Hi, our first university robotics labs want a machine they can drive around campus, indoors and out, and have it pick things up. So: a four-wheeled rover with a robot arm and a hand, a lidar, a depth camera watching the hand, and satellite position and heading. The labs want to get at the control of every joint, so the arm has to be our own, not one we resell. We're a start-up and need the first units in users' hands soon, then about 50 a year. Aim for €25,000 in parts and assembly.

It has to fit through an 800 mm door, turn round in a 1.3 m aisle, drive at 1.2 m/s, clear 80 mm under the belly and climb our van's 15° ramp. That ramp takes 170 kg. Four hours of mixed work per charge, in showers and dust (IP54). The arm carries 5 kg at its tool face, hand included, and reaches 800 mm from the shoulder. The hand takes things up to 3 kg and 80 mm wide, also off the floor beside the rover. The arm should return to a spot within 0.5 mm, and the rover mustn't tip on level ground however the arm is stretched. We need a stop button on board and one by radio: a controlled stop first, then power off (IEC 60204-1, category 1).

Things it must fit: the labs' own tools use ISO 9409-1-50-4-M6. Our test bench takes an arm on four M8 on a 132 mm circle. The lidar is 105 mm across and 80 high, with a 1/4-20 screw and two 4 mm dowels 88 apart, and must see the whole front half. The two antennas are 155 mm across with 5/8-11 threads, and need at least 500 mm between them. The camera has two M3 threads 45 mm apart.

**Design reasoning**

## What the ramp, the aisle and the arm ask

I size the drive for the full 170 kg on 360 mm tyres.

- **Ramp:** 170 × 9.81 × sin 15° × 0.18 m = 78 N m, or 39 a side.
- **Turning on the spot:** with a grip of 0.8, the tyres scrub sideways with at most 1,334 N at half the 545 mm wheelbase. Over a 580 mm track that asks up to 113 N m a side.
- **Arm stretched out:** 5 kg at 0.92 m is 45 N m. The arm's own links, an estimated 16 kg, bring the shoulder to about 110 N m.

## Turning without steering

| Choice | Taken | Why the other loses |
|---|---|---|
| Turning | skid steering | Steered 360 × 140 tyres at 45° reach 177 mm inboard of their centres. Within 800 mm that leaves a 306 mm hull, and four more drives to buy |
| Drive | one motor a side, chain to the second wheel | Two motors facing each other on one axle line need 2 × (260 + 102) = 724 mm; the hull has 412 inside |
| Arm reducers | strain wave, 101:1 | A planetary gearbox with 5 arc minutes of play moves the wrist 1.3 mm at 922 mm |
| Joint housings | sand cast | A large one milled from solid starts as a 5.2 kg block |

The right motor lies across the nose and the left one across the tail. Each side is the other turned about, so both use the same pieces. The battery hangs low between them.

## Chain, axles and wheels

Each side has a 48 V, 750 W servomotor with a brake and a 40:1 gearbox. At 450°/s the tyre runs at 1.41 m/s.

If one chained wheel takes the whole 220 N m peak, the pull is 220 / 0.0366 = 6.0 kN. An 08B chain breaks at 17.8 kN. That pull acts 38 mm inside the inner bearing's middle and puts 149 MPa into the 25 mm axle, so the axle is tempered 42CrMo4. Fatigue at its circlip groove and keyway has still to be worked out. An idler on a slide takes up chain wear and is set from outside.

The rims are split. Six studs hold the halves together round the tyre, so three bolts release an inflated wheel.

## Carrying the arm past a thin deck

The 2 mm deck can't carry the arm. The foot clamps through it to a 15 mm plate on four 30 mm posts, which stand on the 4 mm tray between the bulkheads' flanges and the tray's own folded sides. At 110 N m, each post sees 110 / 0.14 / 2 = 0.4 kN.

## Six joints from two modules

Six axes are the fewest that set a tool's place and angle freely. Three large joints serve base, shoulder and elbow, and three small ones the wrist. Each is a hollow cartridge of frameless motor, reducer, brake and two encoders in a T-shaped housing. Crossed rollers in the reducer carry the tilting load.

The large motor gives 1.97 × 101 × 0.72 = 143 N m, the small one 0.19 × 101 × 0.72 = 13.8.

| Axis | Needs | Gives, rated / peak |
|---|---|---|
| Wheels, per side | 39 N m on the ramp, up to 113 turning | 90 / 220 |
| Base | 110 × sin 15° = 28 N m on the ramp | 140 / 190 |
| Shoulder | about 110 N m | 140 / 190 |
| Elbow | 53 N m, estimated | 140 / 190 |
| Wrist 1 | 12.5 N m with 3 kg in the hand, estimated | 13 / 28 |
| Wrist 2 | no more than wrist 1 | 13 / 28 |
| Wrist 3 | 3 kg held 50 mm off centre: 1.5 N m | 13 / 28 |

The upper arm is a 90 × 3 mm tube. The peak of 190 N m gives it 190 / 17.3 cm³ = 11 MPa; the softened metal beside its welds yields at about 115. The welds' fatigue must still be calculated.

## A hand that holds without power

A screw pulls a slotted yoke, which swings two parallelograms, so the pads stay parallel over 95 mm. The screw's rated 320 N gives the least jaw force when shut: 320 × 18 cos 28.6° / (2 × 55 cos 3°) = 46 N. Two pads then hold 3 kg at a friction of 0.32. The screw locks itself.

## Pieces, materials and processes

At 50 a year and with first units due soon, nothing that we design gets a steel stamping die or mould.

| Pieces | Material | Process, and what it asks |
|---|---|---|
| Hull plates, tray, covers | S235, 2–4 mm | laser, brake, weld; tabs locate the hull plates, seats are cut after welding, shims fill a 2 mm gap at tray and covers |
| Deck and panels | 5052-H32, 2 mm | laser; brake where bent |
| Rim halves | DC01, 2 mm | spun; the section widens towards the lip |
| Axles | 42CrMo4 | turned, journals ground |
| Rotor shafts, cable tubes | C45 | turned, ground |
| Joint housings, elbow | A356 | sand cast on one core, mating faces milled |
| Foot, tube ends, hubs, joint inner parts | 6061-T6 | turned |
| Arm tubes | 6061-T6 | sawn, welded to their ends |
| Gripper shells; links, fingers | 6061-T6 | milled; laser cut and reamed |
| Yoke | brass C360 | milled |
| Joint caps | PA12 | printed |
| Gaskets; body seals | silicone; foam | cut from sheet |

Motors, reducers, bearings, chain, tyres, drives, computer and battery are bought.

## Power, leads and stopping

The battery holds 48 V × 30 Ah = 1,440 Wh, or 360 W for four hours. Computer, sensors, router, stop circuit and fans take about 78 W. The logic of arm and wheel drives and the wheel brakes add about 24 V × 2.3 A = 55 W. That leaves some 225 W for driving and the arm, less the converters' losses.

One harness runs inside the arm, 6 mm thick through 15 mm bores, then 3.5 mm through 7 mm bores. Camera and gripper leads hang outside in slack loops, held by two wraps.

Both stops act on a safety relay; the radio stop's sender isn't in the model yet. Wheels, arm and gripper first brake by their motors; after 1 s the wheel drives lose torque, the contactor drops and the gripper loses its 24 V.

Straight from its converter, the gripper's supply would stay on in a stop. So it runs through the relay's delayed contacts, with the wheel brakes' supply: 1.5 + 1 = 2.5 of 4 A. The gripper's whole travel takes 17.2 / 25 = 0.7 s, so it stands still before the cut, and its self-locking screw keeps hold of the load.

## Sensors at the edges

The lidar stands on the nose, ahead of the box. The antennas stand 610 mm apart at the ends of the right panel.

## Assembly and service

1. Weld the hull, cut the seats and coat it.
2. Fit motors, axle units and chains.
3. Lift in the battery on its hatch, then fit tray, pedestal and electronics.
4. Close covers, deck and panels; fit lidar, antennas and wheels.
5. Build the joints on the bench, join the arm outwards while threading the harness, then close the caps and fit camera, gripper and their leads.

Side and rear panels open the way to the electronics. The battery charges in place.

## Check against the brief

| Target | Verdict |
|---|---|
| 800 mm door | met: 720 mm over the tyres, arm folded above |
| 1.3 m aisle | met: the tyre corners sweep 1.16 m |
| 170 kg | met on paper at an estimated 130 to 150 kg, to be weighed |
| 80 mm clearance | met: 97 mm under the hatch screws, tyres unloaded; they may sink 17 |
| 1.2 m/s | met: 1.41 |
| 15° ramp | met: 39 of 90 N m a side |
| Four hours | to be tested |
| IP54 | open: eight 8 mm drains in pan and hatch let dust in and need filter plugs; then to be tested, the fan louvres first |
| 5 kg at the tool face | met on paper with the load's centre at the face: shoulder about 110 of 140 N m, wrist 1 about 9 of 13; a centre further out asks more of wrist 1 |
| 800 mm reach | met: 425 + 395 + 102 = 922 |
| 3 kg, 80 mm wide | width met at 95; 3 kg not shown, with wrist 1 at an estimated 12.5 of 13 N m: the hand must be weighed and the sum redone, then tested |
| Floor beside the rover | met: 600 mm out, wrist 1 is 623 mm from the shoulder, of 820 |
| Within 0.5 mm | to be tested |
| No tipping | met on level ground: forwards, 75 N m against about 300 |
| Category 1 stop | open: the radio stop's sender must be added; then to be tested for wheels, arm and gripper: the gripper's travel ends within 0.7 s, and its supply is cut after 1 s. No rover goes to a lab until a stop is seen to halt all three and then cut their power |
| Tool face, bench, lidar, antenna and camera mounts | met: four M6 on 50 mm, four M8 on 132, 1/4-20 with dowels 88 apart, 5/8-11, two M3 45 apart |
| Lidar's front half | met while the arm is clear of it; the rover's own box hides much of the rear |
| Antennas 500 mm apart | met: 610 |
| Camera watching the hand | not shown: the closed pads lie 33° off its axis; its field of view must reach them, or its bracket be tilted |
| Control of every joint | not shown: each has its driver board, but the labs' access through the arm controller is still to be specified |
| €25,000 | not costed, and to be priced before release; two wheel motors, shared pieces, two joint sizes, sheet and sand castings serve it |

I accept these trade-offs, save those marked open:

- Open: long turns on grippy ground run the wheel motors above their rating. Their heating must be worked out and the drives limited to suit.
- The arm's joints share 750 W, so full torque and full speed don't come together.
- Open: software alone limits the joints' travel. It also stops the three wrist axes winding the outer leads the same way together. Each joint needs a hard stop, which the model lacks.
- Open: a jammed wheel at the motor's peak puts 6.0 × 82 / 44 = 11.2 kN on an axle's inner bearing, above the 7.8 kN static rating of a 6205. The drives must be held to 220 × 7.8 / 11.2 = 153 N m.
- Taking the battery out needs ramps and a jack.

design.py (build123d, millimetres) builds the pieces and their assembly, and ends with product, the parts list, where each made piece names the folder of its shop programs. Its other words: bodies: what moves as one, the first standing still; joins: how the copies of a body hold; joints: a tree, each at 0 in the pose drawn; loops: pins that close a linkage; couples: gears, screws, belts and cables; rolls: how it runs on the floor; cables: drawn only; order: each copy with the way it comes from, and how far; show: about six seconds of the product at work; along: threaded on before the wire is fixed; yearly: how many are made in a year; spec: the ratings, loads, sizes and flows of such a product; drives: what moves each axis; tools: tool points with their payload. Part 1 of 4:

FILE: design.py
"""Four-wheel skid-steer rover with a six-axis arm, a two-finger gripper, a lidar and two satellite antennas."""

from collections import defaultdict
from contextlib import contextmanager
from math import acos, asin, atan2, copysign, cos, degrees, hypot, pi, radians, sin, tan
from types import SimpleNamespace

from build123d import *


# ---------------------------------------------------------------- sizes

PITCH = {2: 0.4, 3: 0.5, 4: 0.7, 5: 0.8, 6: 1.0, 8: 1.25, 10: 1.5}
CLEAR = {3: 3.4, 4: 4.5, 5: 5.5, 6: 6.6, 8: 9.0, 10: 11.0}
FINE_PITCH = 0.5  # of the M8 thread on sockets (IEC 61076-2-104) and buttons
COARSE = {4: 5.0, 5: 6.0, 6: 7.0}  # screw holes in bent and welded sheet
CLINCH = {4: (5.4, 7.9, 2), 5: (6.4, 8.7, 2), 6: (8.7, 11, 4)}  # shank, body, height
BEARINGS = {"6205": (25, 52, 15, 33.6), "6202": (15, 35, 11, 21.4), "6805": (25, 37, 7, 28.8),
            "6803": (17, 26, 5, 19.9), "6802": (15, 24, 5, 17.9), "689": (9, 17, 5, 11.5)}  # bore, outside, width, inner ring
LEAD = 0.5  # lead-in chamfer of bores, pilots and shaft ends
SLIP, SPIGOT_SLIP, TIGHT = 0.02, 0.06, 0.01  # off the radius of a pilot and of a wide spigot; off that of a bearing's press seat
JOURNAL_GRIP, DOWEL_GRIP, DOWEL_PLAY = 0.005, 0.02, 0.05  # on the radius of a ground journal (m5); off and on the diameter of a dowel's hole
SHEET_PLAY = 0.3  # a side, round the battery and round a tab in its slot
WELD_SCATTER, HULL_PLAY = 1.5, 2  # a side: what the welded hull may be out, and the shimmed gap to what goes between its walls
SEAL_T, SEAL_GAP = 3, 2  # the body's seals of closed-cell EPDM sponge, free and squeezed, which takes 0.05 MPa
SPACERS = {"Panel spacer": (4.3, 12, SEAL_GAP), "Hatch spacer": (6.4, 12, SEAL_GAP), "Shim pack": (6, 12, HULL_PLAY)}  # bore, outside, thickness

# Hull
HULL_Y, SIDE_T, PAN_T, SKIN_T = 210, 4, 3, 2
INNER_Y = HULL_Y - SIDE_T
FLOOR_Z, FLOOR_X = 105, 315
NOSE_X, CHIN_Z, NOSE_Z = 420, 220, 310
BOX_X, KNEE_Z, SKIRT_Z, DECK_Z = 330, 398, 355, 540
SLOPE = degrees(atan2(KNEE_Z - NOSE_Z, NOSE_X - BOX_X))
COVER_FOOT_Z, COVER_LIP_Z, NOSE_FOOT_Z = 223, 425, 282
COVER_SCREWS = [(338, 349), (398, 270), (398, 238)]
COVER_SEAL_W, COVER_CHEEK_W, COVER_CHEEK_Z = 6, 42, (385, 355)  # a cheek's top, at the cover and inside
TAB, PAN_TAB_X, BULKHEAD_TAB_X = 30, 250, 280  # they locate the plates for welding
DRAIN, PAN_DRAINS, HATCH_DRAINS = 8, (285, 165), (212, 80)  # one in each corner
BULKHEAD_Y, BULKHEAD_X, BULKHEAD_FLANGE = 104, 205, 40
BULKHEAD_JIG_HOLES = [(-186, 280), (186, 280), (186, 135)]  # for the welding and boring fixture
TRAY_Z, TRAY_X, TRAY_T, TRAY_FLANGE = 375, 295, 4, 38
TRAY_SIDE_SCREWS = [(-230, 347), (230, 347)]
TRAY_SCREW_X, TRAY_SCREW_Y, TRAY_WASHER = (-185, 0, 185), 131, (6.4, 18, 1.6)
TRAY_PORTS, TRAY_NOTCH = [(-194, -30), (-194, 10)], (84, 16)  # for the battery's leads and the idlers' slides
CHIN_HOLE_AT, PLUG_HOLE, CHIN_SEAL_T, CHIN_SEAL_Z = 70, 50, 6, (218, 229)
BELLY_OPENING, HATCH = (448, 200), (500, 262)
HATCH_SCREWS = [(x, y) for x in (-170, 0, 170) for y in (-118, 118)] + [(x, y) for x in (-237, 237) for y in (-70, 70)]

# Box
DECK_FLANGE, PANEL_TOP_Z, TOP_SCREW_Z, LIP_SCREW_Z, NOSE_SCREW_Z = 32, 536, 518, 414, 293
SIDE_SCREW_X, SKIRT_SCREWS = (-260, -20, 260), [(-260, 388), (260, 388)]
NOSE_SCREW_Y, STRIP_SCREW_Y, STRIP_Y = (80, 180), 28, 50
DECK_X, DECK_Y = BOX_X - SEAL_GAP, HULL_Y - SEAL_GAP
CORNER_CORD, CORD_SQUEEZE = (10, 8), 1.8  # by the end panel
CORD_FOOT_Z, FRONT_LIP_Z = KNEE_Z - 3, DECK_Z - DECK_FLANGE - 0.5
SIDE_SEAL_W, STIFFENER, STIFFENER_L, STIFFENER_Z = 10, 15, 620, 491
DECK_CORNER = (DECK_X - 2 * SKIN_T - 1, DECK_Y - 2 * SKIN_T - 1)  # where the flanges end
REAR_LIP_Y = (-100, 100)
CONTROL_Z, FAN_Y, FAN_SIZE, FAN_T, FAN_HOLES, LOUVRE_T = 466, 150, 60, 20, 50, 6
FAN_SLOT, FAN_SLOTS = 4.5, [(0, 56), (8, 52), (-8, 52), (16, 44), (-16, 44), (24, 26), (-24, 26)]  # rise, length
CONTROLS = {"Stop button": (0, 22.5), "Reset button": (46, 22.5), "Charge socket": (90, 22.5)}  # y, hole
ISOLATOR_Y, ISOLATOR_FLANGE, ISOLATOR_BODY, ISOLATOR_HOLES, ISOLATOR_STUDS = -74, (68, 6), (52, 42), 54, (30, 16)  # its M8 studs' pitch and length
GROMMETS = {"Grommet": (12, SKIN_T, 5), "Coax grommet": (10, SKIN_T, 3), "Tray grommet": (22, TRAY_T, 16)}  # hole, sheet, bore
PATCH_PORTS, GLANDS, GLAND_THREAD, GLAND_H = [(-290, 55), (-135, 42)], [(-80, 6), (-104, 28)], 12, 22
SPLIT_THREAD, SPLIT_BORE, SPLIT_INSERT, SPLIT_SQUEEZE = 20, 15, 12, 0.9  # the camera's gland passes a USB-C moulding of 12.35 x 6.5
WHIPS = [(-222, 104), (-215, 126), (-190, 104), (-186, 126)]
PAD_AT = (-92, -112)

# Sensors
LIDAR_X, LIDAR_D, LIDAR_H, LIDAR_PLATE_T, LIDAR_DOWEL_Y, LIDAR_PORT_Z = 432, 105, 80, 6, 44, 442
LIDAR_Z = KNEE_Z + SKIN_T + LIDAR_PLATE_T
LIDAR_SCREWS = [(-30, -24), (-42, 0), (-30, 24)]
ANTENNA_X, ANTENNA_OUT, ANTENNA_D, ANTENNA_PORT = 305, 36, 155, 42
SHELF_Z, BRACKET_W, BRACKET_H, BRACKET_OUT, BRACKET_T = 495, 50, 57, 52, 4
BRACKET_SCREWS = [(-8, -36), (8, -36)]
MAST_D, MAST_H, MAST_TAP, MAST_THREAD, MAST_PITCH, MAST_STUD = 19, 82, 14, 15.875, 25.4 / 11, 16  # 5/8-11 UNC survey thread
COAX, COAX_PORT, COAX_CLIP, COAX_LIFT, COAX_TAG = 3, (310, 420), (248, 515), 3.5, (16, 12, 0.4)

# Wheels and their drive; along an axle, 0 is the side plate's outer face
WHEELBASE, TYRE_R, TYRE_HALF, LUGS, WHEEL_OUT = 545, 180, 70, 24, 80
AXLE_X = WHEELBASE / 2
RIM_SEAT, RIM_LIP, RIM_HALF, RIM_T, RIM_BORE = 76.2, 92, 60, 2, 24  # 6 inch bead seat
LUG_CIRCLE, LUG_ANGLE, HUB_CIRCLE, HUB_ANGLE = 45, 12, 14, 70
TYRE_RIBS, TYRE_RIB = (98, 135), 1.2
RIM_STUDS, RIM_STUD, RIM_NUT_ROOM = 6, (6, 12), 14
BEAD_W, TYRE_WALL, TREAD_T, INNER_TUBE_T = 13, 5, 8, 1.2
VALVE_D, VALVE_HOLE, VALVE_Z, VALVE_R, VALVE_L, VALVE_ANGLE = 8, 8.5, 17, 52, 24, LUG_ANGLE + 60  # TR87
HUB_R, HUB_BACK, HUB_NOSE = 56, 66, 86
AXLE_HEAD, AXLE_END, AXLE_R, AXLE_TAP, HUB_PIN = 20, 72, 12.5, 13, (6, 16)
KEY, KEY_H, KEY_DEPTH, HUB_KEY_DEPTH = 8, 7, 4, 3.3  # DIN 6885 A
KEY_AT, DRIVE_KEY, IDLE_KEY, MOTOR_KEY, MOTOR_SHAFT, BRAKE_LEVER_AT = -9, 56, 36, 28, 33, -215
BEARING_AT, SEAL_AT, AXLE_SEAL, CARRIER_END = (-4, 40), 57, (40, 55, 7), 64
PILOT_R, FLANGE_R, FLANGE_T, FLANGE_CIRCLE = 40, 60, 10, 50
SPROCKET_AT, SPROCKET_L, SPROCKET_HUB, TEETH, IDLER_TEETH, CHAIN_PITCH, TOOTH_W = -10, 28, 25, 18, 34, 12.7, 7  # ISO 606 08B
SPROCKET_R, IDLER_R = (CHAIN_PITCH / 2 / sin(pi / teeth) for teeth in (TEETH, IDLER_TEETH))
COUPLING_AT, COUPLING_R, COUPLING_HUB, SPIDER_T, JAW_ROOT, JAW_ANGLE = -43, 32.5, 21, 15, 20, 24
GUIDE_X, GUIDE_Z, GUIDE_R, GUIDE_L, IDLER_Z = -15, 123, 13, 44, 232
CHAIN_LINKS, IDLER_SLOT = 106, (224, 270)  # the chain has 6 of slack at the slot's foot and 1.7 as set; the slot's top takes up two pitches more
SLIDE, IDLER_STUD_R, IDLER_SPIGOT, IDLER_TAP, IDLER_WASHER = (40, 144, 10), 10, 16, 16, (10.5, 30, 2.5)
BATTERY, STRAP_W, STRAP_SCREWS = (380, 190, 180), 60, [(x, y) for x in (-209, 209) for y in (-16, 16)]
FOAM_T, FOAM_SQUEEZED, RAIL_W, RAIL_T, RAIL_Y = 5, 3.5, 30, 6, 60
STRAP_H = RAIL_T + BATTERY[2] + FOAM_SQUEEZED

# Pedestal
ARM_X, POST_R, POST_X, POST_Y, POST_THREAD, PLATE_T = 105, 15, 70, 165, 20, 15
PLATE_Z = DECK_Z - SKIN_T - PLATE_T
POSTS = [(x, y) for x in (-POST_X, POST_X) for y in (-POST_Y, POST_Y)]
ARM_PORT = 30

# The fuse block's terminals; each fuse lies between its bar and the terminal of its name
FUSE_TERMINALS = {"main in": (18, -58), "main out": (-12, -58), "minus": (40, -58), "right drive": (18, -36), "left drive": (18, -14), "arm": (18, 4), "chopper": (18, 18), "precharge": (18, 32),
                  "board": (18, 46), "charge out": (18, 60), "charge in": (-18, 60), "live in": (-36, 46), "bus in": (-17, 4)}
BOLTED_FUSES, BOLTED_FUSE = ("main in", "right drive", "left drive"), (41, 12, 5)  # ISO 8820-5 SF30, bolts 30 apart
BLADE_FUSES, BLADE_FUSE = ("arm", "chopper", "precharge", "board", "charge out"), (19, 5, 12)  # ISO 8820-3 C

# Bought electronics on the tray: place, size, ears along x or y, sockets on top
UNITS = {
    "Arm controller": ([(60, 0)], (240, 170, 45), "y", [(45, 0), (-100, -60), (-100, -30), (-100, 30), (-100, 60), (100, -60), (-100, 0)]),
    "Wheel drive": ([(243, -90), (243, 90)], (92, 130, 34), "y", [(-20, -40), (-20, 0), (-20, 40), (20, -25), (20, 25), (20, 0)]),
    "Computer": ([(-119, -125)], (112, 112, 52), "y", [(x, y) for x in (-30, 30) for y in (-36, 0, 36)] + [(0, -36)]),
    "Router": ([(-135, 129)], (76, 104, 30), "y", [(-22, -30), (-22, 0), (-22, 30), (22, -36), (22, -12), (22, 12), (22, 36)]),
    "Satellite receiver": ([(-125, 0)], (90, 66, 30), "y", [(-28, -18), (-28, 18), (28, -18), (28, 18)]),
    "Converter": ([(105, -158), (105, 158), (-45, 160)], (70, 70, 32), "x", [(-20, -18), (20, -18), (-20, 18), (20, 18), (20, 0)]),
    "Radio stop": ([(-22, -170)], (44, 36, 22), "x", [(-13, 0), (0, 0), (13, 0)]),
    "Safety relay": ([(70, -111)], (140, 20, 50), "x", [(13 * k - 58.5, 0) for k in range(10)]),
    "Brake chopper": ([(70, 111)], (130, 20, 60), "x", [(-50, 0)]),
    "Contactor": ([(-245, -155)], (60, 60, 62), "x", [(-18, -18), (18, -18), (-18, 18), (0, 18), (18, 18), (0, -18)]),
    "Fuse block": ([(-245, 110)], (100, 140, 24), "y", list(FUSE_TERMINALS.values())),
}
EAR, EAR_T, SOCKET_H = 7, 2.5, 6
POWER_AT, POWER_SIZE, POWER_HOLES, PCB_T = (-250, -42), (80, 130), (70, 120), 1.6

# Arm
SHOULDER_H, UPPER_ARM, FOREARM, WRIST, TOOL_L = 152, 425, 395, 102, 100
BASE_TURN, UPPER_RISE, FOREARM_RISE, TOOL_TURN = 3, 17.5, 71, 17
FOOT_R, FOOT_T, FOOT_CIRCLE, FOOT_POCKET = 74.5, 12, 66, 8.5
UPPER_R, FOREARM_R, TUBE_WALL, TUBE_LAP, LAP_PLAY = 45, 38, 3, 12, 0.15
UPPER_STUB, FOREARM_STUB, ELBOW_H, ELBOW_WALL = 28, 16, 112, 5
ELBOW_ROWS = [(-61, 0, 0, 57.8), (-42, 2, 13, 57), (-25, 9, 26, 56), (-11, 22, 41, 53), (-3, 42, 56, 47), (-1, 67, 72, 41), (0, 87, 85, 38.5), (0, 104, 90, 38)]  # x, z, tilt, radius
WRAP_W, UPPER_WRAP, FOREARM_WRAP, WRAP_T, TOOL_CABLE = 50, 101, 99, 2, 4.5
CABLE_TIE, TIED_RUN = (2.5, 1), [(-82, -125, 1140), (-88, -45, 1035)]  # camera and gripper cables hang side by side between these points
ELBOW_LOOP = [(-244, 5, 810), (-305, 105, 755), (-245, 135, 715), (-165, -20, 735)]  # their slack for the elbow's travel, behind the upper arm
ISO_BOSS, ISO_RECESS, ISO_CIRCLE, ISO_DEPTH, ISO_DOWEL = 31.5, 15.75, 25, 6.2, 6  # radii and depth of ISO 9409-1-50-4-M6
TOOL_PORT_Z, TOOL_SPOT, FITTING_STUD = 25, (12, 0.6), 7
TOOL_BOARD_R, TOOL_STUD_R, TOOL_SOCKET_AT = 29, 25, (19, -9)

# A joint: z runs along its axis to the output, x along its port, and 0 is where they cross
# leads: where each passes the driver board's edge (x, y), and the way that its socket on the cap's side faces; micro_fit: the ways of each Micro-Fit 3.0 socket
# washer_t, waves, preload (N): the wave washer, which holds the rotor against the wave generator's thrust while a load drives the joint
LARGE = SimpleNamespace(
    name="Large", r=60, port=72, face=66, rear=-60, end=-73, spigot=12, spigot_r=53, m=4, count=8, radial=12,
    seat=24, ring=8, ring_r=46, flange=4, plate=3, bolt_r=51, bolts=12, bolt=40, boss_r=4,
    gear_r=55, gear_ring=24, gear_l=38, out_r=43, out_bolt_r=38.5, out_bolts=16, out_bolt=12, flex_r=30,
    sleeve_r=43, mouth_r=42, stator_r=40, gap_r=24, stack=(-10, 22), coil=5, floor=-16, back=-25,
    bearing="6805", washer_t=0.5, waves=4, preload=140, seal=(25, 32, 4), snout_r=22, shaft_r=12, flat=11.2, code_seat=11, bore_r=9.5, magnet_r=16, shaft_end=58, puller_m=3,
    tube_r=9, tube_bore=7.5, tube_seal=(18, 26, 4), tail_bearing="6803", tail_r=16, dish_r=31, collar_r=16, collar_bolt_r=12.5,
    stud_r=36, brake_r=31, brake_l=15, ear_t=3, code_r=22, reader_r=32, board_r=52, hole_r=12, lead_r=35.5, lead=4, harness=6, lift=4.5,
    leads={"port": (40.5, 26, 90), "motor": (-24, 41, 180), "brake": (-14, -48, 270), "encoders": (14, -48, 270)},
    micro_fit={"axis": 10, "port": 10, "motor": 6, "wrist": 4}, rated=140, peak=190)
SMALL = SimpleNamespace(
    name="Small", r=40, port=51, face=51, rear=-52, end=-64, spigot=10, spigot_r=34, m=3, count=8, radial=10,
    seat=20.5, ring=6, ring_r=28.5, flange=3, plate=2.5, bolt_r=32, bolts=8, bolt=30, boss_r=3.5,
    gear_r=35, gear_ring=16, gear_l=28, out_r=26, out_bolt_r=22, out_bolts=8, out_bolt=10, flex_r=17,
    sleeve_r=27.5, mouth_r=26, stator_r=25, gap_r=15, stack=(0.5, 16.5), coil=3.5, floor=-4, back=-11,
    bearing="6802", washer_t=0.3, waves=3, preload=45, seal=(15, 21, 3), snout_r=14.5, shaft_r=7.25, flat=6.6, code_seat=6.5, bore_r=5.5, magnet_r=10, shaft_end=45, puller_m=2,
    tube_r=5, tube_bore=3.5, tube_seal=(10, 17, 3), tail_bearing="689", tail_r=12, dish_r=16, collar_r=11, collar_bolt_r=8,
    stud_r=22, brake_r=18.5, brake_l=15, ear_t=3, code_r=16, reader_r=18.5, board_r=33, hole_r=7, lead_r=21.5, lead=3, harness=3.5, lift=3.8,
    leads={"port": (25.5, 15.5, 90), "motor": (-16, 26.5, 180), "brake": (-30, -12, 180), "encoders": (11, -29, 270)},
    micro_fit={"axis": 4, "port": 4}, rated=13, peak=28)
CAST_WALL, BLEND, BAND_T, COLLAR, RUN_GAP, BOSS_L, GASKET_T, GASKET_GAP, CAP_WALL = 4, 3, 2, 3, 1, 12, 4, 3.4, 2.5
BAND_STRETCH, BAND_GRIP, BUSH_WALL, CAP_SINK, CAP_WASHER = 0.021, 0.6, 1, 3.7, (3.2, 7, 0.5)  # a band's lip stands so much inside its bore
STUD_LONG, STUD_SHORT, STUD_LOW, STUD_ANGLE, MOTOR_LEAD_ANGLE, RATIO = 20, 8, 6, 30, 90, 101
PLATE_PILOT, TAIL_T, TAIL_HUB, TAIL_LIP_T, TAIL_LIP_W = 2.5, 2, 6.3, 0.8, 1
WASHER_SQUEEZE, ROTOR_FLOAT, SEAL_AHEAD = 0.8, 0.2, 1.7  # a wave washer from free to fitted, and on until it lies flat; from the front bearing to the rotor's seal
FLANGE_WEB, TUBE_COLLAR, WAVE_HUB, WAVE_W = 4, 4.5, 4, 8
WAVE_GRIP = 0.012  # on the radius of the wave generator's ground seat (p5 in a bore of H6)
READ_GAP, CODE_T, CODE_CLEAR, CODE_SCREW = 0.6, 3, 0.5, (2, 2.5)  # a code ring's face over the reader, its thickness, its room to what turns beside it, its set screw
SIGNAL_LEAD, LEAD_BEND, HARNESS_BEND, POWER_LIFT, SIGNAL_LIFT = 2, 3.3, 3, 3.8, 2.2  # bends in diameters; a lead's height over its board
PEG_BACK, PEG_ASIDE, PLUG_OUT = 4.6, 3.85, 7.5  # Micro-Fit 3.0: pegs behind the mouth, and beside the middle from ten ways on; a mated plug before the mouth
for j in (LARGE, SMALL):
    j.port_r, j.room_r, j.port_room = j.r - BAND_T, j.r - CAST_WALL, j.spigot_r - 1.5
    j.nose = j.face - COLLAR - RUN_GAP
    j.journal_r, j.bearing_r, j.bearing_w = BEARINGS[j.bearing][0] / 2, BEARINGS[j.bearing][1] / 2, BEARINGS[j.bearing][2]
    j.front_bearing, j.washer_h = j.seat + j.flange, j.washer_t + ROTOR_FLOAT
    j.seal_face = j.front_bearing + j.bearing_w + SEAL_AHEAD + j.seal[2]
    j.hub = j.seal_face + 0.8
    j.gear_back = j.front_bearing + j.plate
    j.gear_face = j.gear_back + j.gear_l
    j.wave_face = j.gear_face - 5
    j.dish, j.flange_face = j.gear_face + FLANGE_WEB, j.face + j.spigot
    j.reader = j.back - j.ear_t - STUD_LONG
    j.tail, j.tube_end = j.reader + READ_GAP, j.reader - PCB_T - TAIL_HUB
    j.tube_seat, j.tube_stop = BEARINGS[j.tail_bearing][0] / 2, j.tail + CODE_T
    j.shaft_tail, j.shaft_stop = j.tube_stop + CODE_CLEAR, j.back - j.brake_l - CODE_CLEAR
    j.board = j.reader - PCB_T - TAIL_T - STUD_LOW
    j.mouth = 3.4 * j.harness + 2
    j.lead_d = {"port": j.harness, "motor": j.lead, "brake": SIGNAL_LEAD, "encoders": SIGNAL_LEAD}
FOOT_H = SHOULDER_H - LARGE.face
ARM_OFFSET = LARGE.port + LARGE.face

# Gripper: z runs along the tool, x toward a jaw, and 0 is the camera bracket's front face
CAMERA_T, CAMERA_Y, CAMERA_HOLES, CAMERA_SIZE, CAMERA_SINK, HAND_R = 12, 108, 45, (90, 25, 25), 3, 38
USB_AT, USB_SHELL, USB_MOULDING = (-36, 3), (8.3, 2.5, 6.5), (12, 6.5, 16)  # USB-C, in the camera's back
ADAPTER_T, TONGUE, TONGUE_CORNER, TONGUE_EDGE, TONGUE_SCREW_Y = 6, (58, 22, 12), 3, 2, 5.5
TONGUE_PLAY = 0.08  # at each end of the adapter's tongue, in the shells' pocket
SHELL_X, SHELL_Y, CHEEK_Y, SHELL_TOP, CROWN_EDGE = 36, 27, 18, 106, 1.5
SHELL_SCREWS = [(-25, 30), (25, 30), (0, 98)]
GRIP_PLUG_Z, PLUG_H, PLUG_STUD = 32, 14, 8
GRIP_MOTOR, GRIP_MOTOR_Z, GRIP_FLOOR = (28, 28, 33), 21, 57
OUTER_PIVOT, INNER_PIVOT, LINK, CRANK, PIN = (31, 72), (14, 95), 55, 18, 5
STROKE, SHUT_ANGLE = 95, -3
OPEN_ANGLE = degrees(asin(STROKE / 2 / LINK + sin(radians(SHUT_ANGLE))))
SWING = (OPEN_ANGLE - SHUT_ANGLE) / 2
YOKE_TRAVEL = 2 * CRANK * sin(radians(SWING))
CRANK_PIN = (OUTER_PIVOT[0] - CRANK * cos(radians(SWING)), OUTER_PIVOT[1] + YOKE_TRAVEL / 2)
REACH = (LINK * sin(radians(OPEN_ANGLE)), LINK * cos(radians(OPEN_ANGLE)))
FINGER_T, LINK_T, LINK_R, LINK_PLAY, YOKE = 12, 6, 5.5, 0.15, (38, 12, 12)
WING, WING_CORNER, WING_PLAY, TIP_BUSH = (12, 32), 2.2, 0.04, (4, 6, 4)  # the yoke's guide and the lead screw's bush
TIP_W, TIP_T, TIP_FROM, TIP_TO, TIP_SCREWS, PAD_T, PAD_L = 22, 5, 7, 55, (12, 21), 2, 28
TIP_BACK = INNER_PIVOT[0] + LINK * sin(radians(SHUT_ANGLE)) - PAD_T - TIP_T

# ---------------------------------------------------------------- sketches and features

UP, DOWN = (Align.CENTER, Align.CENTER, Align.MIN), (Align.CENTER, Align.CENTER, Align.MAX)
FLIP = Rot(180, 0, 0)


def polar(r, angle):
    return r * cos(radians(angle)), r * sin(radians(angle))


def outline(*corners, on=Plane.XY):
    """A face through corners (u, v); a third value rounds the corner, or chamfers it if negative."""
    points, edges, ends = [Vector(c[0], c[1]) for c in corners], [], []
    for k, corner in enumerate(corners):
        p, size = points[k], corner[2] if len(corner) > 2 else 0
        a, b = (points[k - 1] - p).normalized(), (points[(k + 1) % len(points)] - p).normalized()
        half = radians(a.get_angle(b)) / 2
        leg = size / tan(half) if size > 0 else -size
        ends.append((p + a * leg, p + b * leg))
        if size > 0:
            edges.append(Edge.make_three_point_arc(p + a * leg, p + (a + b).normalized() * (size / sin(half) - size), p + b * leg))
        elif size < 0:
            edges.append(Edge.make_line(*ends[-1]))
    edges += [Edge.make_line(ends[k - 1][1], ends[k][0]) for k in range(len(ends)) if (ends[k - 1][1] - ends[k][0]).length > 1e-6]
    face = Face(Wire(edges))
    return on * (face if face.normal_at().Z > 0 else -face)


def section(*corners):
    """Half the section (r, z) of a round piece."""
    return outline(*corners, on=Plane.XZ)


def sleeve(r0, r1, z0, z1):
    return section((r0, z0), (r1, z0), (r1, z1), (r0, z1))


def strip(path, t, radii=None, on=Plane.XY):
    """The edge of a bent sheet: it lies t thick on the left of the path. Inside radii are t unless given."""
    points = [Vector(*p) for p in path]
    ways = [(b - a).normalized() for a, b in zip(points, points[1:])]
    lefts = [Vector(-w.Y, w.X) for w in ways]
    near, far = [tuple(path[0])], [tuple(points[0] + lefts[0] * t)[:2]]
    for k in range(1, len(points) - 1):
        r, leftward = radii[k - 1] if radii else t, ways[k - 1].cross(ways[k]).Z > 0
        mitre = points[k] + (lefts[k - 1] + lefts[k]) * (t / (1 + lefts[k - 1].dot(lefts[k])))
        near.append((*path[k], r + t * leftward))
        far.append((mitre.X, mitre.Y, r + t * (not leftward)))
    return outline(*near, tuple(path[-1]), tuple(points[-1] + lefts[-1] * t)[:2], *far[::-1], on=on)


def belt(*wheels, on=Plane.XY):
    """The face inside a band that runs anticlockwise round wheels (u, v, r); a negative r presses on it from outside."""
    runs = []
    for (u0, v0, r0), (u1, v1, r1) in zip(wheels, wheels[1:] + wheels[:1]):
        out = degrees(atan2(v1 - v0, u1 - u0) - acos((r0 - r1) / hypot(u1 - u0, v1 - v0)))
        runs.append((Vector(u0, v0) + polar(r0, out), Vector(u1, v1) + polar(r1, out)))
    arcs = [Edge.make_tangent_arc(b, b - a, c) for (a, b), (c, _) in zip(runs, runs[1:] + runs[:1])]
    return on * Face(Wire([Edge.make_line(*run) for run in runs] + arcs))


def at(points, z=0, on=Plane.XY):
    """Places at points of a plane, z above it."""
    return [on.location * Pos(u, v, z) for u, v in points]


def circle(r, count, z=0, start=0):
    return [Rot(0, 0, start + 360 * k / count) * Pos(r, 0, z) for k in range(count)]


def radial(r, count, z, start):
    """Places round a barrel, facing outward."""
    return [p * Rot(0, 90, 0) for p in circle(r, count, z, start)]


def sink(places, *corners):
    """Cuts a hole of this section at each place."""
    tool = Solid.revolve(section(*corners), 360, Axis.Z)
    add([p * tool for p in places], mode=Mode.SUBTRACT)


def drill(places, d, depth):
    with Locations(*places):
        Cylinder(d / 2, depth, align=DOWN, mode=Mode.SUBTRACT)


def blind(places, d, depth):
    """A reamed hole, with the drill's room and point below it."""
    r = round(d) / 2 - 0.1
    sink(places, (0, 0), (d / 2, 0), (d / 2, -depth), (r, -depth), (r, -depth - 1), (0, -depth - 1 - r * tan(radians(20))))


def pointed(places, d, depth):
    """A blind hole that ends in the drill's point."""
    sink(places, (0, 0), (d / 2, 0), (d / 2, -depth), (0, -depth - d / 2 * tan(radians(20))))


def tap(places, m, depth):
    """A blind thread, drilled three pitches deeper."""
    r, foot = (m - PITCH[m]) / 2, -depth - 3 * PITCH[m]
    sink(places, (0, 0), (m / 2, 0), (m / 2, -depth), (r, -depth), (r, foot), (0, foot - r * tan(radians(20))))


def countersink(places, m, depth):
    """For an ISO 10642 head whose top lies at the place."""
    head, r = 1.12 * m, CLEAR[m] / 2
    sink(places, (0, 1), (head + 1, 1), (r, r - head), (r, -depth), (0, -depth))


def flat(j, z0, z1, mode):
    """The flat of a rotor shaft, or what lies against it in a hub."""
    with Locations((j.flat + 2 * SLIP * (mode == Mode.ADD), 0, z0)):
        Box(2, 2 * j.shaft_r * sin(acos(j.flat / j.shaft_r)) + 1, z1 - z0, align=(Align.MIN, Align.CENTER, Align.MIN), mode=mode)


def turned(*corners):
    with BuildPart() as part:
        revolve(section(*corners), Axis.Z)
    return part.part


def ring(r0, r1, z0, z1):
    return turned((r0, z0), (r1, z0), (r1, z1), (r0, z1))


# ---------------------------------------------------------------- hull

RIGHT, LEFT = Plane.XZ, Plane((0, 0, 0), (-1, 0, 0), (0, 1, 0))  # faces that look outward; v is the height
FRONT, REAR = Plane.YZ, Plane((0, 0, 0), (0, -1, 0), (-1, 0, 0))
AXLES = [(-AXLE_X, TYRE_R), (AXLE_X, TYRE_R)]
NOSE_PATH, CHIN_PATH = [(NOSE_X, NOSE_Z), (BOX_X, KNEE_Z)], [(FLOOR_X, FLOOR_Z), (NOSE_X - 1, CHIN_Z - 1)]
CHIN = Plane((FLOOR_X, 0, FLOOR_Z), (0, 1, 0), (CHIN_PATH[1][1] - FLOOR_Z, 0, FLOOR_X - CHIN_PATH[1][0]))  # v runs up the pan's front slope


def both_ends(points):
    return [(s * u, v) for u, v in points for s in (-1, 1)]


def flange_bolts(z=0):
    return circle(FLANGE_CIRCLE, 4, z, 45)


def symmetric(*half):
    return [*half, *[(-c[0], *c[1:]) for c in half[::-1]]]


def corners(u, v):
    return [(s * u, k * v) for s in (-1, 1) for k in (-1, 1)]


def nose_line(inset, foot, top):
    """The nose's outline between two heights, so far inside a cover's face."""
    x, z = NOSE_X - inset, NOSE_Z - inset * tan(radians(45 - SLOPE / 2))
    return [(x, foot), (x, z), (x - (top - z) / tan(radians(SLOPE)), top)]


def side_plate(stock=0):
    """Its ends lie under the covers and their seals. stock: left in the axles' seats, which are bored in line with the motors' after welding."""
    inset = SKIN_T + SEAL_GAP
    nose = nose_line(inset, CHIN_Z - inset * (CHIN_Z - FLOOR_Z) / (NOSE_X - FLOOR_X), KNEE_Z)
    with BuildPart() as plate:
        extrude(outline(*symmetric((FLOOR_X, FLOOR_Z, 2 * PAN_T), *[(x, z, 4) for x, z in nose])), -SIDE_T)
        with Locations(*both_ends([(PAN_TAB_X, FLOOR_Z)])):
            Box(TAB + 2 * SHEET_PLAY, 2 * PAN_T, SIDE_T, align=DOWN, mode=Mode.SUBTRACT)
        drill(at(AXLES), 2 * (PILOT_R - stock), SIDE_T)
        drill([axle * bolt for axle in at(AXLES) for bolt in flange_bolts()], CLEAR[8], SIDE_T)
        drill(at(both_ends(COVER_SCREWS) + TRAY_SIDE_SCREWS), COARSE[5], SIDE_T)
        drill(at([(GUIDE_X, GUIDE_Z)]), CLEAR[6], SIDE_T)
        with BuildSketch():
            with Locations((GUIDE_X, sum(IDLER_SLOT) / 2)):
                SlotCenterToCenter(IDLER_SLOT[1] - IDLER_SLOT[0], CLEAR[10], rotation=90)
        extrude(amount=-SIDE_T, mode=Mode.SUBTRACT)
        drill(at(SKIRT_SCREWS), 4, SIDE_T)
    return plate.part


def make_side_plate():
    return side_plate()


def brake_ports():
    """Holes in both chins, through which a finger works the wheel brakes' release levers."""
    return [Rot(0, 0, turn) * at([(-BULKHEAD_Y - BRAKE_LEVER_AT, CHIN_HOLE_AT)], on=CHIN)[0] for turn in (0, 180)]


def tow_point():
    return Rot(0, 0, 180) * at([(0, CHIN_HOLE_AT)], on=CHIN)[0]


def make_belly_pan():
    with BuildPart() as pan:
        extrude(strip([*[(-x, z) for x, z in CHIN_PATH[::-1]], *CHIN_PATH], PAN_T, on=Plane.XZ), INNER_Y, both=True)
        with Locations(*at(both_ends([(PAN_TAB_X, 0)]), FLOOR_Z)):
            Box(TAB, 2 * HULL_Y, PAN_T, align=UP)
        with BuildSketch(Plane.XY.offset(FLOOR_Z)):
            RectangleRounded(*BELLY_OPENING, 6)
            with Locations(*[(s * BULKHEAD_TAB_X, -s * (BULKHEAD_Y + SIDE_T / 2)) for s in (-1, 1)]):
                Rectangle(TAB + 2 * SHEET_PLAY, SIDE_T + 2 * SHEET_PLAY)
        extrude(amount=PAN_T, mode=Mode.SUBTRACT)
        drill(at(corners(*PAN_DRAINS), FLOOR_Z + PAN_T), DRAIN, PAN_T)
        drill(at(HATCH_SCREWS, FLOOR_Z + PAN_T), CLINCH[6][0], PAN_T)
        drill(brake_ports(), PLUG_HOLE, PAN_T)
        drill([tow_point()], CLEAR[8], PAN_T)
    return pan.part


def make_hatch_seal():
    """Drawn at its free thickness, as are the body's other seals. A spacer in each hole takes the screw's load."""
    with BuildPart() as seal:
        with BuildSketch():
            RectangleRounded(*HATCH, 12)
            RectangleRounded(*BELLY_OPENING, 6, mode=Mode.SUBTRACT)
        extrude(amount=SEAL_T)
        drill(at(HATCH_SCREWS, SEAL_T), SPACERS["Hatch spacer"][1] + 1, SEAL_T)
    return seal.part


def make_battery_hatch():
    """Closes the belly from below, and drains it; the battery comes out on it."""
    with BuildPart() as hatch:
        with BuildSketch():
            RectangleRounded(*HATCH, 12)
        extrude(amount=-PAN_T)
        drill(at(HATCH_SCREWS), COARSE[6], PAN_T)
        drill(at(STRAP_SCREWS), COARSE[5], PAN_T)
        drill(at(corners(*HATCH_DRAINS)), DRAIN, PAN_T)
    return hatch.part


def make_battery_rail():
    """Keeps the battery above the pan's floor, out of any water."""
    with BuildPart() as rail:
        with BuildSketch():
            RectangleRounded(BATTERY[0] - 20, RAIL_W, 4)
        extrude(amount=RAIL_T)
    return rail.part


def bulkhead(stock=0):
    """Carries the tray and a gear motor; its ear is boxed to the side plate. stock: left in the motor's seat."""
    t, foot, top, end = SIDE_T, FLOOR_Z + PAN_T, TRAY_Z - TRAY_T, AXLE_X + 66
    web, bend, ear_foot, ear_top = RIGHT.offset(BULKHEAD_Y + t), end - 3 * t, foot + 36, TYRE_R + 62
    with BuildPart() as wall:
        extrude(strip([(-BULKHEAD_Y, foot), (-BULKHEAD_Y, top), (-BULKHEAD_Y - BULKHEAD_FLANGE, top)], t, on=Plane.YZ), BULKHEAD_X, both=True)
        extrude(outline((BULKHEAD_X, foot), (FLOOR_X - 8, foot), (bend, ear_foot), (bend, ear_top), (BULKHEAD_X, TYRE_R + 110), on=web), -t)
        extrude(strip([(end, -INNER_Y), (end, -BULKHEAD_Y), (bend, -BULKHEAD_Y)], t, on=Plane.XY.offset(ear_foot)), ear_top - ear_foot)
        with Locations((BULKHEAD_TAB_X, -BULKHEAD_Y - t / 2, foot)):
            Box(TAB, t, PAN_T, align=DOWN)
        with BuildSketch(web):
            with Locations((-92, 235), (92, 235)):
                RectangleRounded(150, 170, 25)
        extrude(amount=-t, mode=Mode.SUBTRACT)
        motor = at(AXLES[1:], on=web)
        drill(motor, 2 * (PILOT_R - stock), t)
        drill([motor[0] * bolt for bolt in flange_bolts()], CLEAR[8], t)
        drill(at(BULKHEAD_JIG_HOLES, on=web), COARSE[5], t)
        drill(at([(x, -TRAY_SCREW_Y) for x in TRAY_SCREW_X], top), CLINCH[6][0], t)
    return wall.part


def make_bulkhead():
    return bulkhead()


def side_flanges(a, b, y, t, face):
    """Bends a flange inward from both edges of the flat that runs from a to b (x, z), with the metal on its left. face: the flange's outline (along, inward)."""
    way = Vector(b[0] - a[0], 0, b[1] - a[1]).normalized()
    inward = Vector(-way.Z, 0, way.X)
    for s in (-1, 1):
        origin = Vector(a[0], s * y, a[1])
        across = Plane(origin + way * face[0][0], inward, way)
        k = across.y_dir.Y * s
        extrude(strip([(0, -2 * t * k), (0, 0), (2 * t, 0)][:: int(round(-k))], t, on=across), face[-1][0] - face[0][0])
        extrude(outline(*face, on=Plane(origin, way, (0, -1, 0))), t, dir=(0, -s, 0))


FIT_Y = INNER_Y - HULL_PLAY


def cover_nuts(front):
    """Clinch nuts of an end cover, facing into the hull."""
    sides = [Pos(x, s * (FIT_Y - SKIN_T), z) * Rot(90 * s, 0, 0) for x, z in COVER_SCREWS for s in (-1, 1)]
    nose = at(end_screws(NOSE_SCREW_Z), SKIN_T - NOSE_X, REAR)
    return sides, nose if front else at([(y, LIP_SCREW_Z) for y in REAR_LIP_Y], SKIN_T - BOX_X, REAR)


def end_cover(front):
    """Laps over the side plates' edges. Its lip rises behind the panels above it, in front right up to the deck's seal, so that their seams drain outside."""
    t = SKIN_T
    with BuildPart() as cover:
        extrude(strip([(NOSE_X, COVER_FOOT_Z), *NOSE_PATH, (BOX_X, FRONT_LIP_Z if front else COVER_LIP_Z)], t, on=Plane.XZ), DECK_CORNER[1], both=True)
        extrude(strip(nose_line(0, COVER_FOOT_Z, KNEE_Z - 1.5), t, on=Plane.XZ), HULL_Y, both=True)
        drill(cover_nuts(front)[1], CLINCH[4][0], t)
        if front:
            drill(at([(0, LIDAR_PORT_Z)], BOX_X, FRONT), GROMMETS["Grommet"][0] + 6, t)
    return cover.part


def make_cover_cheek():
    """Welded inside a cover; it takes the screws through a side plate."""
    outer, inner = (nose_line(SKIN_T + inset, CHIN_SEAL_Z[1], top) for inset, top in zip((0, COVER_CHEEK_W), COVER_CHEEK_Z))
    with BuildPart() as cheek:
        extrude(outline(*[(x, z, SKIN_T) for x, z in outer + inner[::-1]]), -SKIN_T)
        drill(at(COVER_SCREWS), CLINCH[5][0], SKIN_T)
    return cheek.part


def make_cover_seal():
    """Stuck along a cover's edge; it presses on the side plate's."""
    with BuildPart() as seal:
        extrude(strip(nose_line(SKIN_T, COVER_FOOT_Z, KNEE_Z - 1), SEAL_T, [0.5]), -COVER_SEAL_W)
    return seal.part


def make_front_cover():
    return end_cover(True)


def make_rear_cover():
    return end_cover(False)


def make_chin_seal():
    """Hangs inside a cover's foot, and presses on the end of the pan and between the side plates."""
    (foot, top), end, neck = CHIN_SEAL_Z, INNER_Y + WELD_SCATTER, HULL_Y - COVER_SEAL_W
    with BuildPart() as seal:
        extrude(outline(*symmetric((end, foot), (end, COVER_FOOT_Z), (neck, COVER_FOOT_Z), (neck, top))), -CHIN_SEAL_T)
    return seal.part


def unit_ears(name):
    _, (l, w, _), along, _ = UNITS[name]
    if along == "x":
        return [(-l / 2 - EAR, 0), (l / 2 + EAR, 0)]
    return [(x, y) for x in ((-l / 2 + 20, l / 2 - 70) if l > 200 else (0,)) for y in (-w / 2 - EAR, w / 2 + EAR)]


def power_holes():
    return corners(POWER_HOLES[0] / 2, POWER_HOLES[1] / 2)


def tray_screws(z):
    return at([(x, s * TRAY_SCREW_Y) for x in TRAY_SCREW_X for s in (-1, 1)], z)


def tray_side_screws(y):
    return [p for side in (RIGHT, LEFT) for p in at(TRAY_SIDE_SCREWS, y, side)]


def make_tray():
    """Closes the hull and carries the electronics and the pedestal. Its holes over the bulkheads float by more than the weldment's scatter."""
    foot = TRAY_Z - TRAY_FLANGE
    with BuildPart() as tray:
        extrude(strip([(FIT_Y, foot), (FIT_Y, TRAY_Z), (-FIT_Y, TRAY_Z), (-FIT_Y, foot)], TRAY_T, on=Plane.YZ), TRAY_X, both=True)
        drill(tray_screws(TRAY_Z), 6 + 2 * HULL_PLAY, TRAY_T)
        drill(at([(ARM_X + x, y) for x, y in POSTS], TRAY_Z), CLEAR[8], TRAY_T)
        drill(at(TRAY_PORTS, TRAY_Z), GROMMETS["Tray grommet"][0], TRAY_T)
        drill(at([(x + u, y + v) for name in UNITS for x, y in UNITS[name][0] for u, v in unit_ears(name)], TRAY_Z), 4, TRAY_T)
        drill(at([(POWER_AT[0] + u, POWER_AT[1] + v) for u, v in power_holes()], TRAY_Z), 3, TRAY_T)
        drill(tray_side_screws(FIT_Y), CLINCH[5][0], TRAY_T)
        with BuildSketch(Plane.XZ):
            with Locations((0, foot)):
                RectangleRounded(TRAY_NOTCH[0], 2 * TRAY_NOTCH[1], 6)
        extrude(amount=FIT_Y, both=True, mode=Mode.SUBTRACT)
    return tray.part


def make_battery_strap():
    x, h, end = BATTERY[0] / 2 + SHEET_PLAY, STRAP_H, STRAP_SCREWS[-1][0] + 10
    with BuildPart() as strap:
        extrude(strip([(-end, 0), (-x, 0), (-x, h), (x, h), (x, 0), (end, 0)], SKIN_T, on=Plane.XZ), STRAP_W / 2, both=True)
        drill(at(STRAP_SCREWS, SKIN_T), CLINCH[5][0], SKIN_T)
    return strap.part


def make_battery_pad():
    """Drawn at its free thickness; the strap squeezes it by 30%."""
    with BuildPart() as pad:
        with BuildSketch():
            RectangleRounded(BATTERY[0] - 20, STRAP_W - 4, 4)
        extrude(amount=-FOAM_T)
    return pad.part


def make_pedestal_post():
    h = PLATE_Z - TRAY_Z
    with BuildPart() as post:
        revolve(section((0, 0), (POST_R, 0, -1), (POST_R, h, -1), (0, h)), Axis.Z)
        tap([Pos(0, 0, h), FLIP], 8, POST_THREAD)
    return post.part


def foot_bolts(z):
    return circle(FOOT_CIRCLE, 4, z, 45)


def foot_dowels(z):
    return circle(FOOT_CIRCLE, 2, z, 90)


def make_arm_plate():
    """Takes the arm's foot: four M8 on a 132 circle."""
    with BuildPart() as plate:
        with BuildSketch():
            RectangleRounded(2 * POST_X + 36, 2 * POST_Y + 36, 18)
        extrude(amount=PLATE_T)
        drill(at([(0, 0)], PLATE_T), ARM_PORT, PLATE_T)
        countersink(at(POSTS, PLATE_T - 0.3), 8, PLATE_T)
        drill(foot_bolts(PLATE_T), 8, PLATE_T)
        drill(foot_dowels(PLATE_T), 6 - DOWEL_GRIP, PLATE_T)
    return plate.part


# ---------------------------------------------------------------- box and sensor mounts


def end_screws(z):
    return both_ends([(y, z) for y in (STRIP_SCREW_Y, *NOSE_SCREW_Y)])


def deck_screws(out):
    """Places round the deck, facing outward, so far outside the panels' inner faces."""
    return [*at([(x, TOP_SCREW_Z) for x in SIDE_SCREW_X], HULL_Y + out, RIGHT), *at([(-x, TOP_SCREW_Z) for x in SIDE_SCREW_X], HULL_Y + out, LEFT),
            *at(end_screws(TOP_SCREW_Z), BOX_X + out, FRONT), *at(end_screws(TOP_SCREW_Z), BOX_X + out, REAR)]


def make_side_seal():
    """Lies between a flange of the deck and a side panel's top edge; the screws below it seat on spacers."""
    with BuildPart() as seal:
        extrude(outline(*symmetric((DECK_CORNER[0], PANEL_TOP_Z - SIDE_SEAL_W), (DECK_CORNER[0], PANEL_TOP_Z))), SEAL_T)
    return seal.part


def make_end_seal():
    """Covers an end flange of the deck; in front its foot presses on the cover's lip."""
    with BuildPart() as seal:
        extrude(outline(*symmetric((DECK_CORNER[1], FRONT_LIP_Z - 1), (DECK_CORNER[1], PANEL_TOP_Z))), SEAL_T)
        drill(at(end_screws(TOP_SCREW_Z), SEAL_T), SPACERS["Panel spacer"][1] + 1, SEAL_T)
    return seal.part


def make_panel_stiffener():
    """An angle, bonded inside a side panel, that keeps it straight against its seal from screw to screw."""
    w, t = STIFFENER, SKIN_T
    with BuildPart() as angle:
        extrude(outline((0, 0), (w, 0), (w, t), (t, t), (t, w), (0, w), on=Plane.YZ), STIFFENER_L / 2, both=True)
    return angle.part


def make_deck():
    t, foot, arm = SKIN_T, DECK_Z - DECK_FLANGE, Pos(ARM_X, 0, 0)
    with BuildPart() as deck:
        extrude(strip([(DECK_Y, foot), (DECK_Y, DECK_Z), (-DECK_Y, DECK_Z), (-DECK_Y, foot)], t, on=Plane.YZ), DECK_CORNER[0], both=True)
        extrude(strip([(DECK_X, foot), (DECK_X, DECK_Z), (-DECK_X, DECK_Z), (-DECK_X, foot)], t, on=Plane.XZ), DECK_CORNER[1], both=True)
        drill(deck_screws(-SEAL_GAP), CLINCH[4][0], t)
        drill(at([(ARM_X, 0)], DECK_Z), ARM_PORT + 10, t)
        drill([arm * p for p in foot_bolts(DECK_Z) + foot_dowels(DECK_Z)], CLEAR[8], t)
        drill(at(PATCH_PORTS, DECK_Z), GROMMETS["Grommet"][0], t)
        for place, d in zip(at(GLANDS, DECK_Z), (SPLIT_THREAD, GLAND_THREAD)):
            drill([place], d + 0.4, t)
        drill(at(WHIPS, DECK_Z), CLEAR[6], t)
    return deck.part


def bracket_screws():
    return [(s * ANTENNA_X + u, SHELF_Z + v) for s in (-1, 1) for u, v in BRACKET_SCREWS]

def side_panel(side):
    """side: -1 right, with the antennas, or 1 left."""
    with BuildPart() as panel:
        extrude(outline((-BOX_X, SKIRT_Z, 2), (BOX_X, SKIRT_Z, 2), (BOX_X, PANEL_TOP_Z, 2), (-BOX_X, PANEL_TOP_Z, 2)), -SKIN_T)
        drill(at([(-side * x, TOP_SCREW_Z) for x in SIDE_SCREW_X] + SKIRT_SCREWS), COARSE[4], SKIN_T)
        if side < 0:
            drill(at(bracket_screws()), CLINCH[4][0], SKIN_T)
            drill(at(both_ends([COAX_PORT])), GROMMETS["Coax grommet"][0], SKIN_T)
    return panel.part


def make_right_panel():
    return side_panel(-1)


def make_left_panel():
    return side_panel(1)


def make_left_nose_panel():
    with BuildPart() as panel:
        extrude(strip([(BOX_X, PANEL_TOP_Z + 1), *NOSE_PATH[::-1], (NOSE_X, NOSE_FOOT_Z)], SKIN_T, on=Plane.XZ.offset(-STRIP_Y - 0.5)), STRIP_Y + 0.5 - HULL_Y)
        drill(at([(y, TOP_SCREW_Z) for y in NOSE_SCREW_Y], BOX_X + SKIN_T, FRONT), COARSE[4], SKIN_T)
        drill(at([(y, NOSE_SCREW_Z) for y in NOSE_SCREW_Y], NOSE_X + SKIN_T, FRONT), COARSE[4], SKIN_T)
    return panel.part


def make_right_nose_panel():
    left = make_left_nose_panel()
    with BuildPart() as panel:
        mirror(left, Plane.XZ)
    return panel.part


def fan_holes():
    return corners(FAN_HOLES / 2, FAN_HOLES / 2)


def isolator_holes():
    return corners(ISOLATOR_HOLES / 2, ISOLATOR_HOLES / 2)


def make_rear_panel():
    with BuildPart() as panel:
        extrude(outline((-HULL_Y, KNEE_Z + 2, 2), (HULL_Y, KNEE_Z + 2, 2), (HULL_Y, PANEL_TOP_Z, 2), (-HULL_Y, PANEL_TOP_Z, 2)), -SKIN_T)
        drill(at(end_screws(TOP_SCREW_Z) + [(y, LIP_SCREW_Z) for y in REAR_LIP_Y]), COARSE[4], SKIN_T)
        drill(at([(s * FAN_Y + u, CONTROL_Z + v) for s in (-1, 1) for u, v in fan_holes()]), CLEAR[4], SKIN_T)
        for y, hole in CONTROLS.values():
            drill(at([(-y, CONTROL_Z)]), hole, SKIN_T)
        drill(at([(-ISOLATOR_Y, CONTROL_Z)]), ISOLATOR_BODY[0] + 1, SKIN_T)
        drill(at([(u - ISOLATOR_Y, CONTROL_Z + v) for u, v in isolator_holes()]), CLEAR[4], SKIN_T)
        with BuildSketch():
            for rise, length in FAN_SLOTS:
                with Locations((-FAN_Y, CONTROL_Z + rise), (FAN_Y, CONTROL_Z + rise)):
                    SlotOverall(length, FAN_SLOT)
        extrude(amount=-SKIN_T, mode=Mode.SUBTRACT)
    return panel.part


def make_lidar_bracket():
    t, top, run = SKIN_T, KNEE_Z + SKIN_T, NOSE_X - BOX_X
    with BuildPart() as bracket:
        extrude(strip([(BOX_X, PANEL_TOP_Z + 1), (BOX_X, KNEE_Z), (NOSE_X, KNEE_Z), (NOSE_X, NOSE_FOOT_Z)], t, on=Plane.XZ), STRIP_Y - 2 * t, both=True)
        for x, z0, z1 in ((BOX_X, KNEE_Z + 8, PANEL_TOP_Z + 1), (NOSE_X, NOSE_FOOT_Z, KNEE_Z - 6)):
            extrude(outline((-STRIP_Y, z0), (STRIP_Y, z0), (STRIP_Y, z1), (-STRIP_Y, z1), on=FRONT.offset(x)), t)
        side_flanges((NOSE_X, top), (BOX_X, top), STRIP_Y, t, [(4, 2 * t), (4, 80), (run - 18, 14), (run - 18, 2 * t)])
        drill(at(both_ends([(STRIP_SCREW_Y, TOP_SCREW_Z)]), BOX_X + t, FRONT) + at(both_ends([(STRIP_SCREW_Y, NOSE_SCREW_Z)]), NOSE_X + t, FRONT), COARSE[4], t)
        drill(at([(0, LIDAR_PORT_Z)], BOX_X + t, FRONT), GROMMETS["Grommet"][0], t)
        drill(at([(LIDAR_X + u, v) for u, v in LIDAR_SCREWS], top), CLINCH[4][0], t)
    return bracket.part


def make_lidar_plate():
    """Takes the lidar's 1/4-20 screw and two dowels."""
    with BuildPart() as plate:
        Cylinder(LIDAR_D / 2 - 1.5, LIDAR_PLATE_T, align=UP)
        drill(at([(0, 0)], LIDAR_PLATE_T), 7, LIDAR_PLATE_T)
        drill(circle(LIDAR_DOWEL_Y, 2, LIDAR_PLATE_T, 90), 4 - DOWEL_GRIP, LIDAR_PLATE_T)
        countersink(at(LIDAR_SCREWS, LIDAR_PLATE_T - 0.2), 4, LIDAR_PLATE_T)
    return plate.part


def make_antenna_bracket():
    """Its back lies on x = 0, its shelf's top on z = 0."""
    t = BRACKET_T
    with BuildPart() as bracket:
        extrude(strip([(BRACKET_OUT, 0), (0, 0), (0, -BRACKET_H)], t, on=Plane.XZ), BRACKET_W / 2 - 2 * t, both=True)
        side_flanges((0, 0), (0, -BRACKET_H), BRACKET_W / 2, t, [(10, 2 * t), (10, 36, 3), (18, 36, 3), (BRACKET_H, 20, 3), (BRACKET_H, 2 * t)])
        drill(at(BRACKET_SCREWS, t, FRONT), CLEAR[4], t)
        drill(at([(ANTENNA_OUT, 0)]), CLEAR[6], t)
    return bracket.part


def make_antenna_post():
    r, stud, top = MAST_D / 2, MAST_THREAD / 2, MAST_H + MAST_STUD
    with BuildPart() as post:
        revolve(section((0, 0), (r, 0, -LEAD), (r, MAST_H, -LEAD), (stud - 1.6, MAST_H), (stud - 1.6, MAST_H + 4), (stud, MAST_H + 4), (stud, top, -1.5), (0, top)), Axis.Z)
        tap([FLIP], 6, MAST_TAP)
    return post.part


# ---------------------------------------------------------------- wheels and drive


def make_axle_housing():
    _, outer, w, _ = BEARINGS["6205"]
    r, pilot, seal, (inner_at, outer_at) = outer / 2 - TIGHT, PILOT_R - SPIGOT_SLIP, AXLE_SEAL[1] / 2, BEARING_AT
    with BuildPart() as housing:
        revolve(section((r, inner_at, -LEAD), (pilot, inner_at, -LEAD), (pilot, 0), (FLANGE_R, 0, -LEAD), (FLANGE_R, FLANGE_T, -1), (34, FLANGE_T, 4), (34, CARRIER_END, -1),
                        (seal, CARRIER_END, -LEAD), (seal, SEAL_AT), (r, SEAL_AT, -LEAD), (r, outer_at), (r - 3, outer_at), (r - 3, inner_at + w), (r, inner_at + w)), Axis.Z)
        drill(flange_bolts(FLANGE_T), CLEAR[8], FLANGE_T)
    return housing.part


def hub_screws(z):
    return circle(HUB_CIRCLE, 4, z, HUB_ANGLE)


def hub_pins(z):
    return circle(HUB_CIRCLE, 4, z, HUB_ANGLE + 45)


def key_seat(middle):
    """The floor of a shaft's keyway."""
    return Plane((AXLE_R - KEY_DEPTH, 0, middle), (0, 0, 1), (1, 0, 0))


def axle(key, stock=0):
    """An axle whose keyway is so long, with stock for grinding on its journal and its seal's track."""
    bore, _, w, _ = BEARINGS["6205"]
    r, seat, head, groove = bore / 2 + JOURNAL_GRIP + stock, AXLE_R - SLIP, AXLE_HEAD - SLIP + stock, bore / 2 - 0.55
    shoulder, clip, end = BEARING_AT[1] + w, BEARING_AT[0], KEY_AT - key - 2
    with BuildPart() as shaft:
        revolve(section((0, end), (seat, end, -1), (seat, clip - 1.3), (groove, clip - 1.3), (groove, clip), (r, clip),
                        (r, shoulder), (bore / 2 + 3, shoulder), (bore / 2 + 3, shoulder + 1.5), (head, shoulder + 1.5, -LEAD), (head, AXLE_END, -LEAD), (0, AXLE_END)), Axis.Z)
        with BuildSketch(key_seat(KEY_AT - key / 2)):
            SlotOverall(key, KEY)
        extrude(amount=KEY_H, mode=Mode.SUBTRACT)
        tap(hub_screws(AXLE_END), 6, 10)
        tap([Pos(0, 0, AXLE_END)], 8, AXLE_TAP)
        pointed(hub_pins(AXLE_END), HUB_PIN[0], HUB_PIN[1] / 2)
    return shaft.part


def make_drive_axle():
    return axle(DRIVE_KEY)


def make_idle_axle():
    return axle(IDLE_KEY)


def keyway(z0, z1):
    with Locations((0, 0, z0)):
        Box(AXLE_R + HUB_KEY_DEPTH, KEY, z1 - z0, align=(Align.MIN, Align.CENTER, Align.MIN), mode=Mode.SUBTRACT)


def jaws(count, z0, z1, mode=Mode.ADD):
    jaw = Solid.revolve(sleeve(JAW_ROOT, COUPLING_R, z0, z1), JAW_ANGLE, Axis.Z)
    with PolarLocations(0, count, 22.5 - JAW_ANGLE / 2):
        add(jaw, mode=mode)


def clamp_screw(y):
    """Places along the screw that closes a coupling hub's slit."""
    return [Pos(-22, y, COUPLING_HUB / 2) * Rot(-90, 0, 0)]


def make_coupling_hub():
    with BuildPart() as hub:
        revolve(section((AXLE_R, 0, -LEAD), (COUPLING_R, 0, -1), (COUPLING_R, COUPLING_HUB), (AXLE_R, COUPLING_HUB)), Axis.Z)
        jaws(4, COUPLING_HUB, COUPLING_HUB + SPIDER_T - 1)
        keyway(0, COUPLING_HUB)
        Box(COUPLING_R + 1, 2, COUPLING_HUB, align=(Align.MAX, Align.CENTER, Align.MIN), mode=Mode.SUBTRACT)
        drill(clamp_screw(COUPLING_R), 14, COUPLING_R - 9)
        drill(clamp_screw(9), CLEAR[8], 9)
        drill(clamp_screw(0), 8, COUPLING_R)
    return hub.part


def make_coupling_spider():
    with BuildPart() as spider:
        revolve(sleeve(JAW_ROOT - 3.5, COUPLING_R, 0, SPIDER_T), Axis.Z)
        jaws(8, 0, SPIDER_T, Mode.SUBTRACT)
    return spider.part


def lug_bolts(z):
    return circle(LUG_CIRCLE, 3, z, LUG_ANGLE)


def rim_studs(z):
    return circle(LUG_CIRCLE, RIM_STUDS, z, LUG_ANGLE + 180 / RIM_STUDS)


def make_hub():
    seat, pilot = WHEEL_OUT - RIM_T, RIM_BORE - 0.2
    with BuildPart() as hub:
        revolve(section((0, AXLE_END), (AXLE_HEAD, AXLE_END), (AXLE_HEAD, HUB_BACK, -LEAD), (HUB_R, HUB_BACK, -1), (HUB_R, seat, -1), (pilot, seat), (pilot, HUB_NOSE, -1), (0, HUB_NOSE)), Axis.Z)
        drill(lug_bolts(seat), 8, seat - HUB_BACK)
        drill(rim_studs(seat), RIM_NUT_ROOM, seat - HUB_BACK)
        drill(hub_screws(HUB_NOSE), CLEAR[6], HUB_NOSE - AXLE_END)
        drill([Pos(0, 0, HUB_NOSE)], CLEAR[8], HUB_NOSE - AXLE_END)
        pointed([p * FLIP for p in hub_pins(AXLE_END)], HUB_PIN[0], HUB_PIN[1] / 2 + 1)
    return hub.part


RIM_PATH = [(RIM_BORE, 0), (65, 0), (67, 27), (RIM_SEAT - 0.4, 35), (RIM_SEAT, RIM_HALF - 3), (RIM_LIP - 4, RIM_HALF - 2), (RIM_LIP, RIM_HALF + 2)]
RIM_RADII = (5, 4, 4, 4, 4)


def rim_half(stud_hole):
    with BuildPart() as rim:
        revolve(strip(RIM_PATH, RIM_T, RIM_RADII, on=Plane.XZ), Axis.Z)
        drill(lug_bolts(RIM_T), CLEAR[8], RIM_T)
        drill(rim_studs(RIM_T), stud_hole, RIM_T)
    return rim.part


def make_rim_half():
    return rim_half(CLEAR[6])


def make_outer_rim_half():
    """Carries the valve and the flush studs that hold the halves together, so the wheel comes off its hub as one."""
    blank = rim_half(RIM_STUD[0])
    with BuildPart() as rim:
        add(blank)
        drill(radial(RIM_SEAT, 1, VALVE_Z, VALVE_ANGLE), VALVE_HOLE, RIM_SEAT - VALVE_R)
    return rim.part
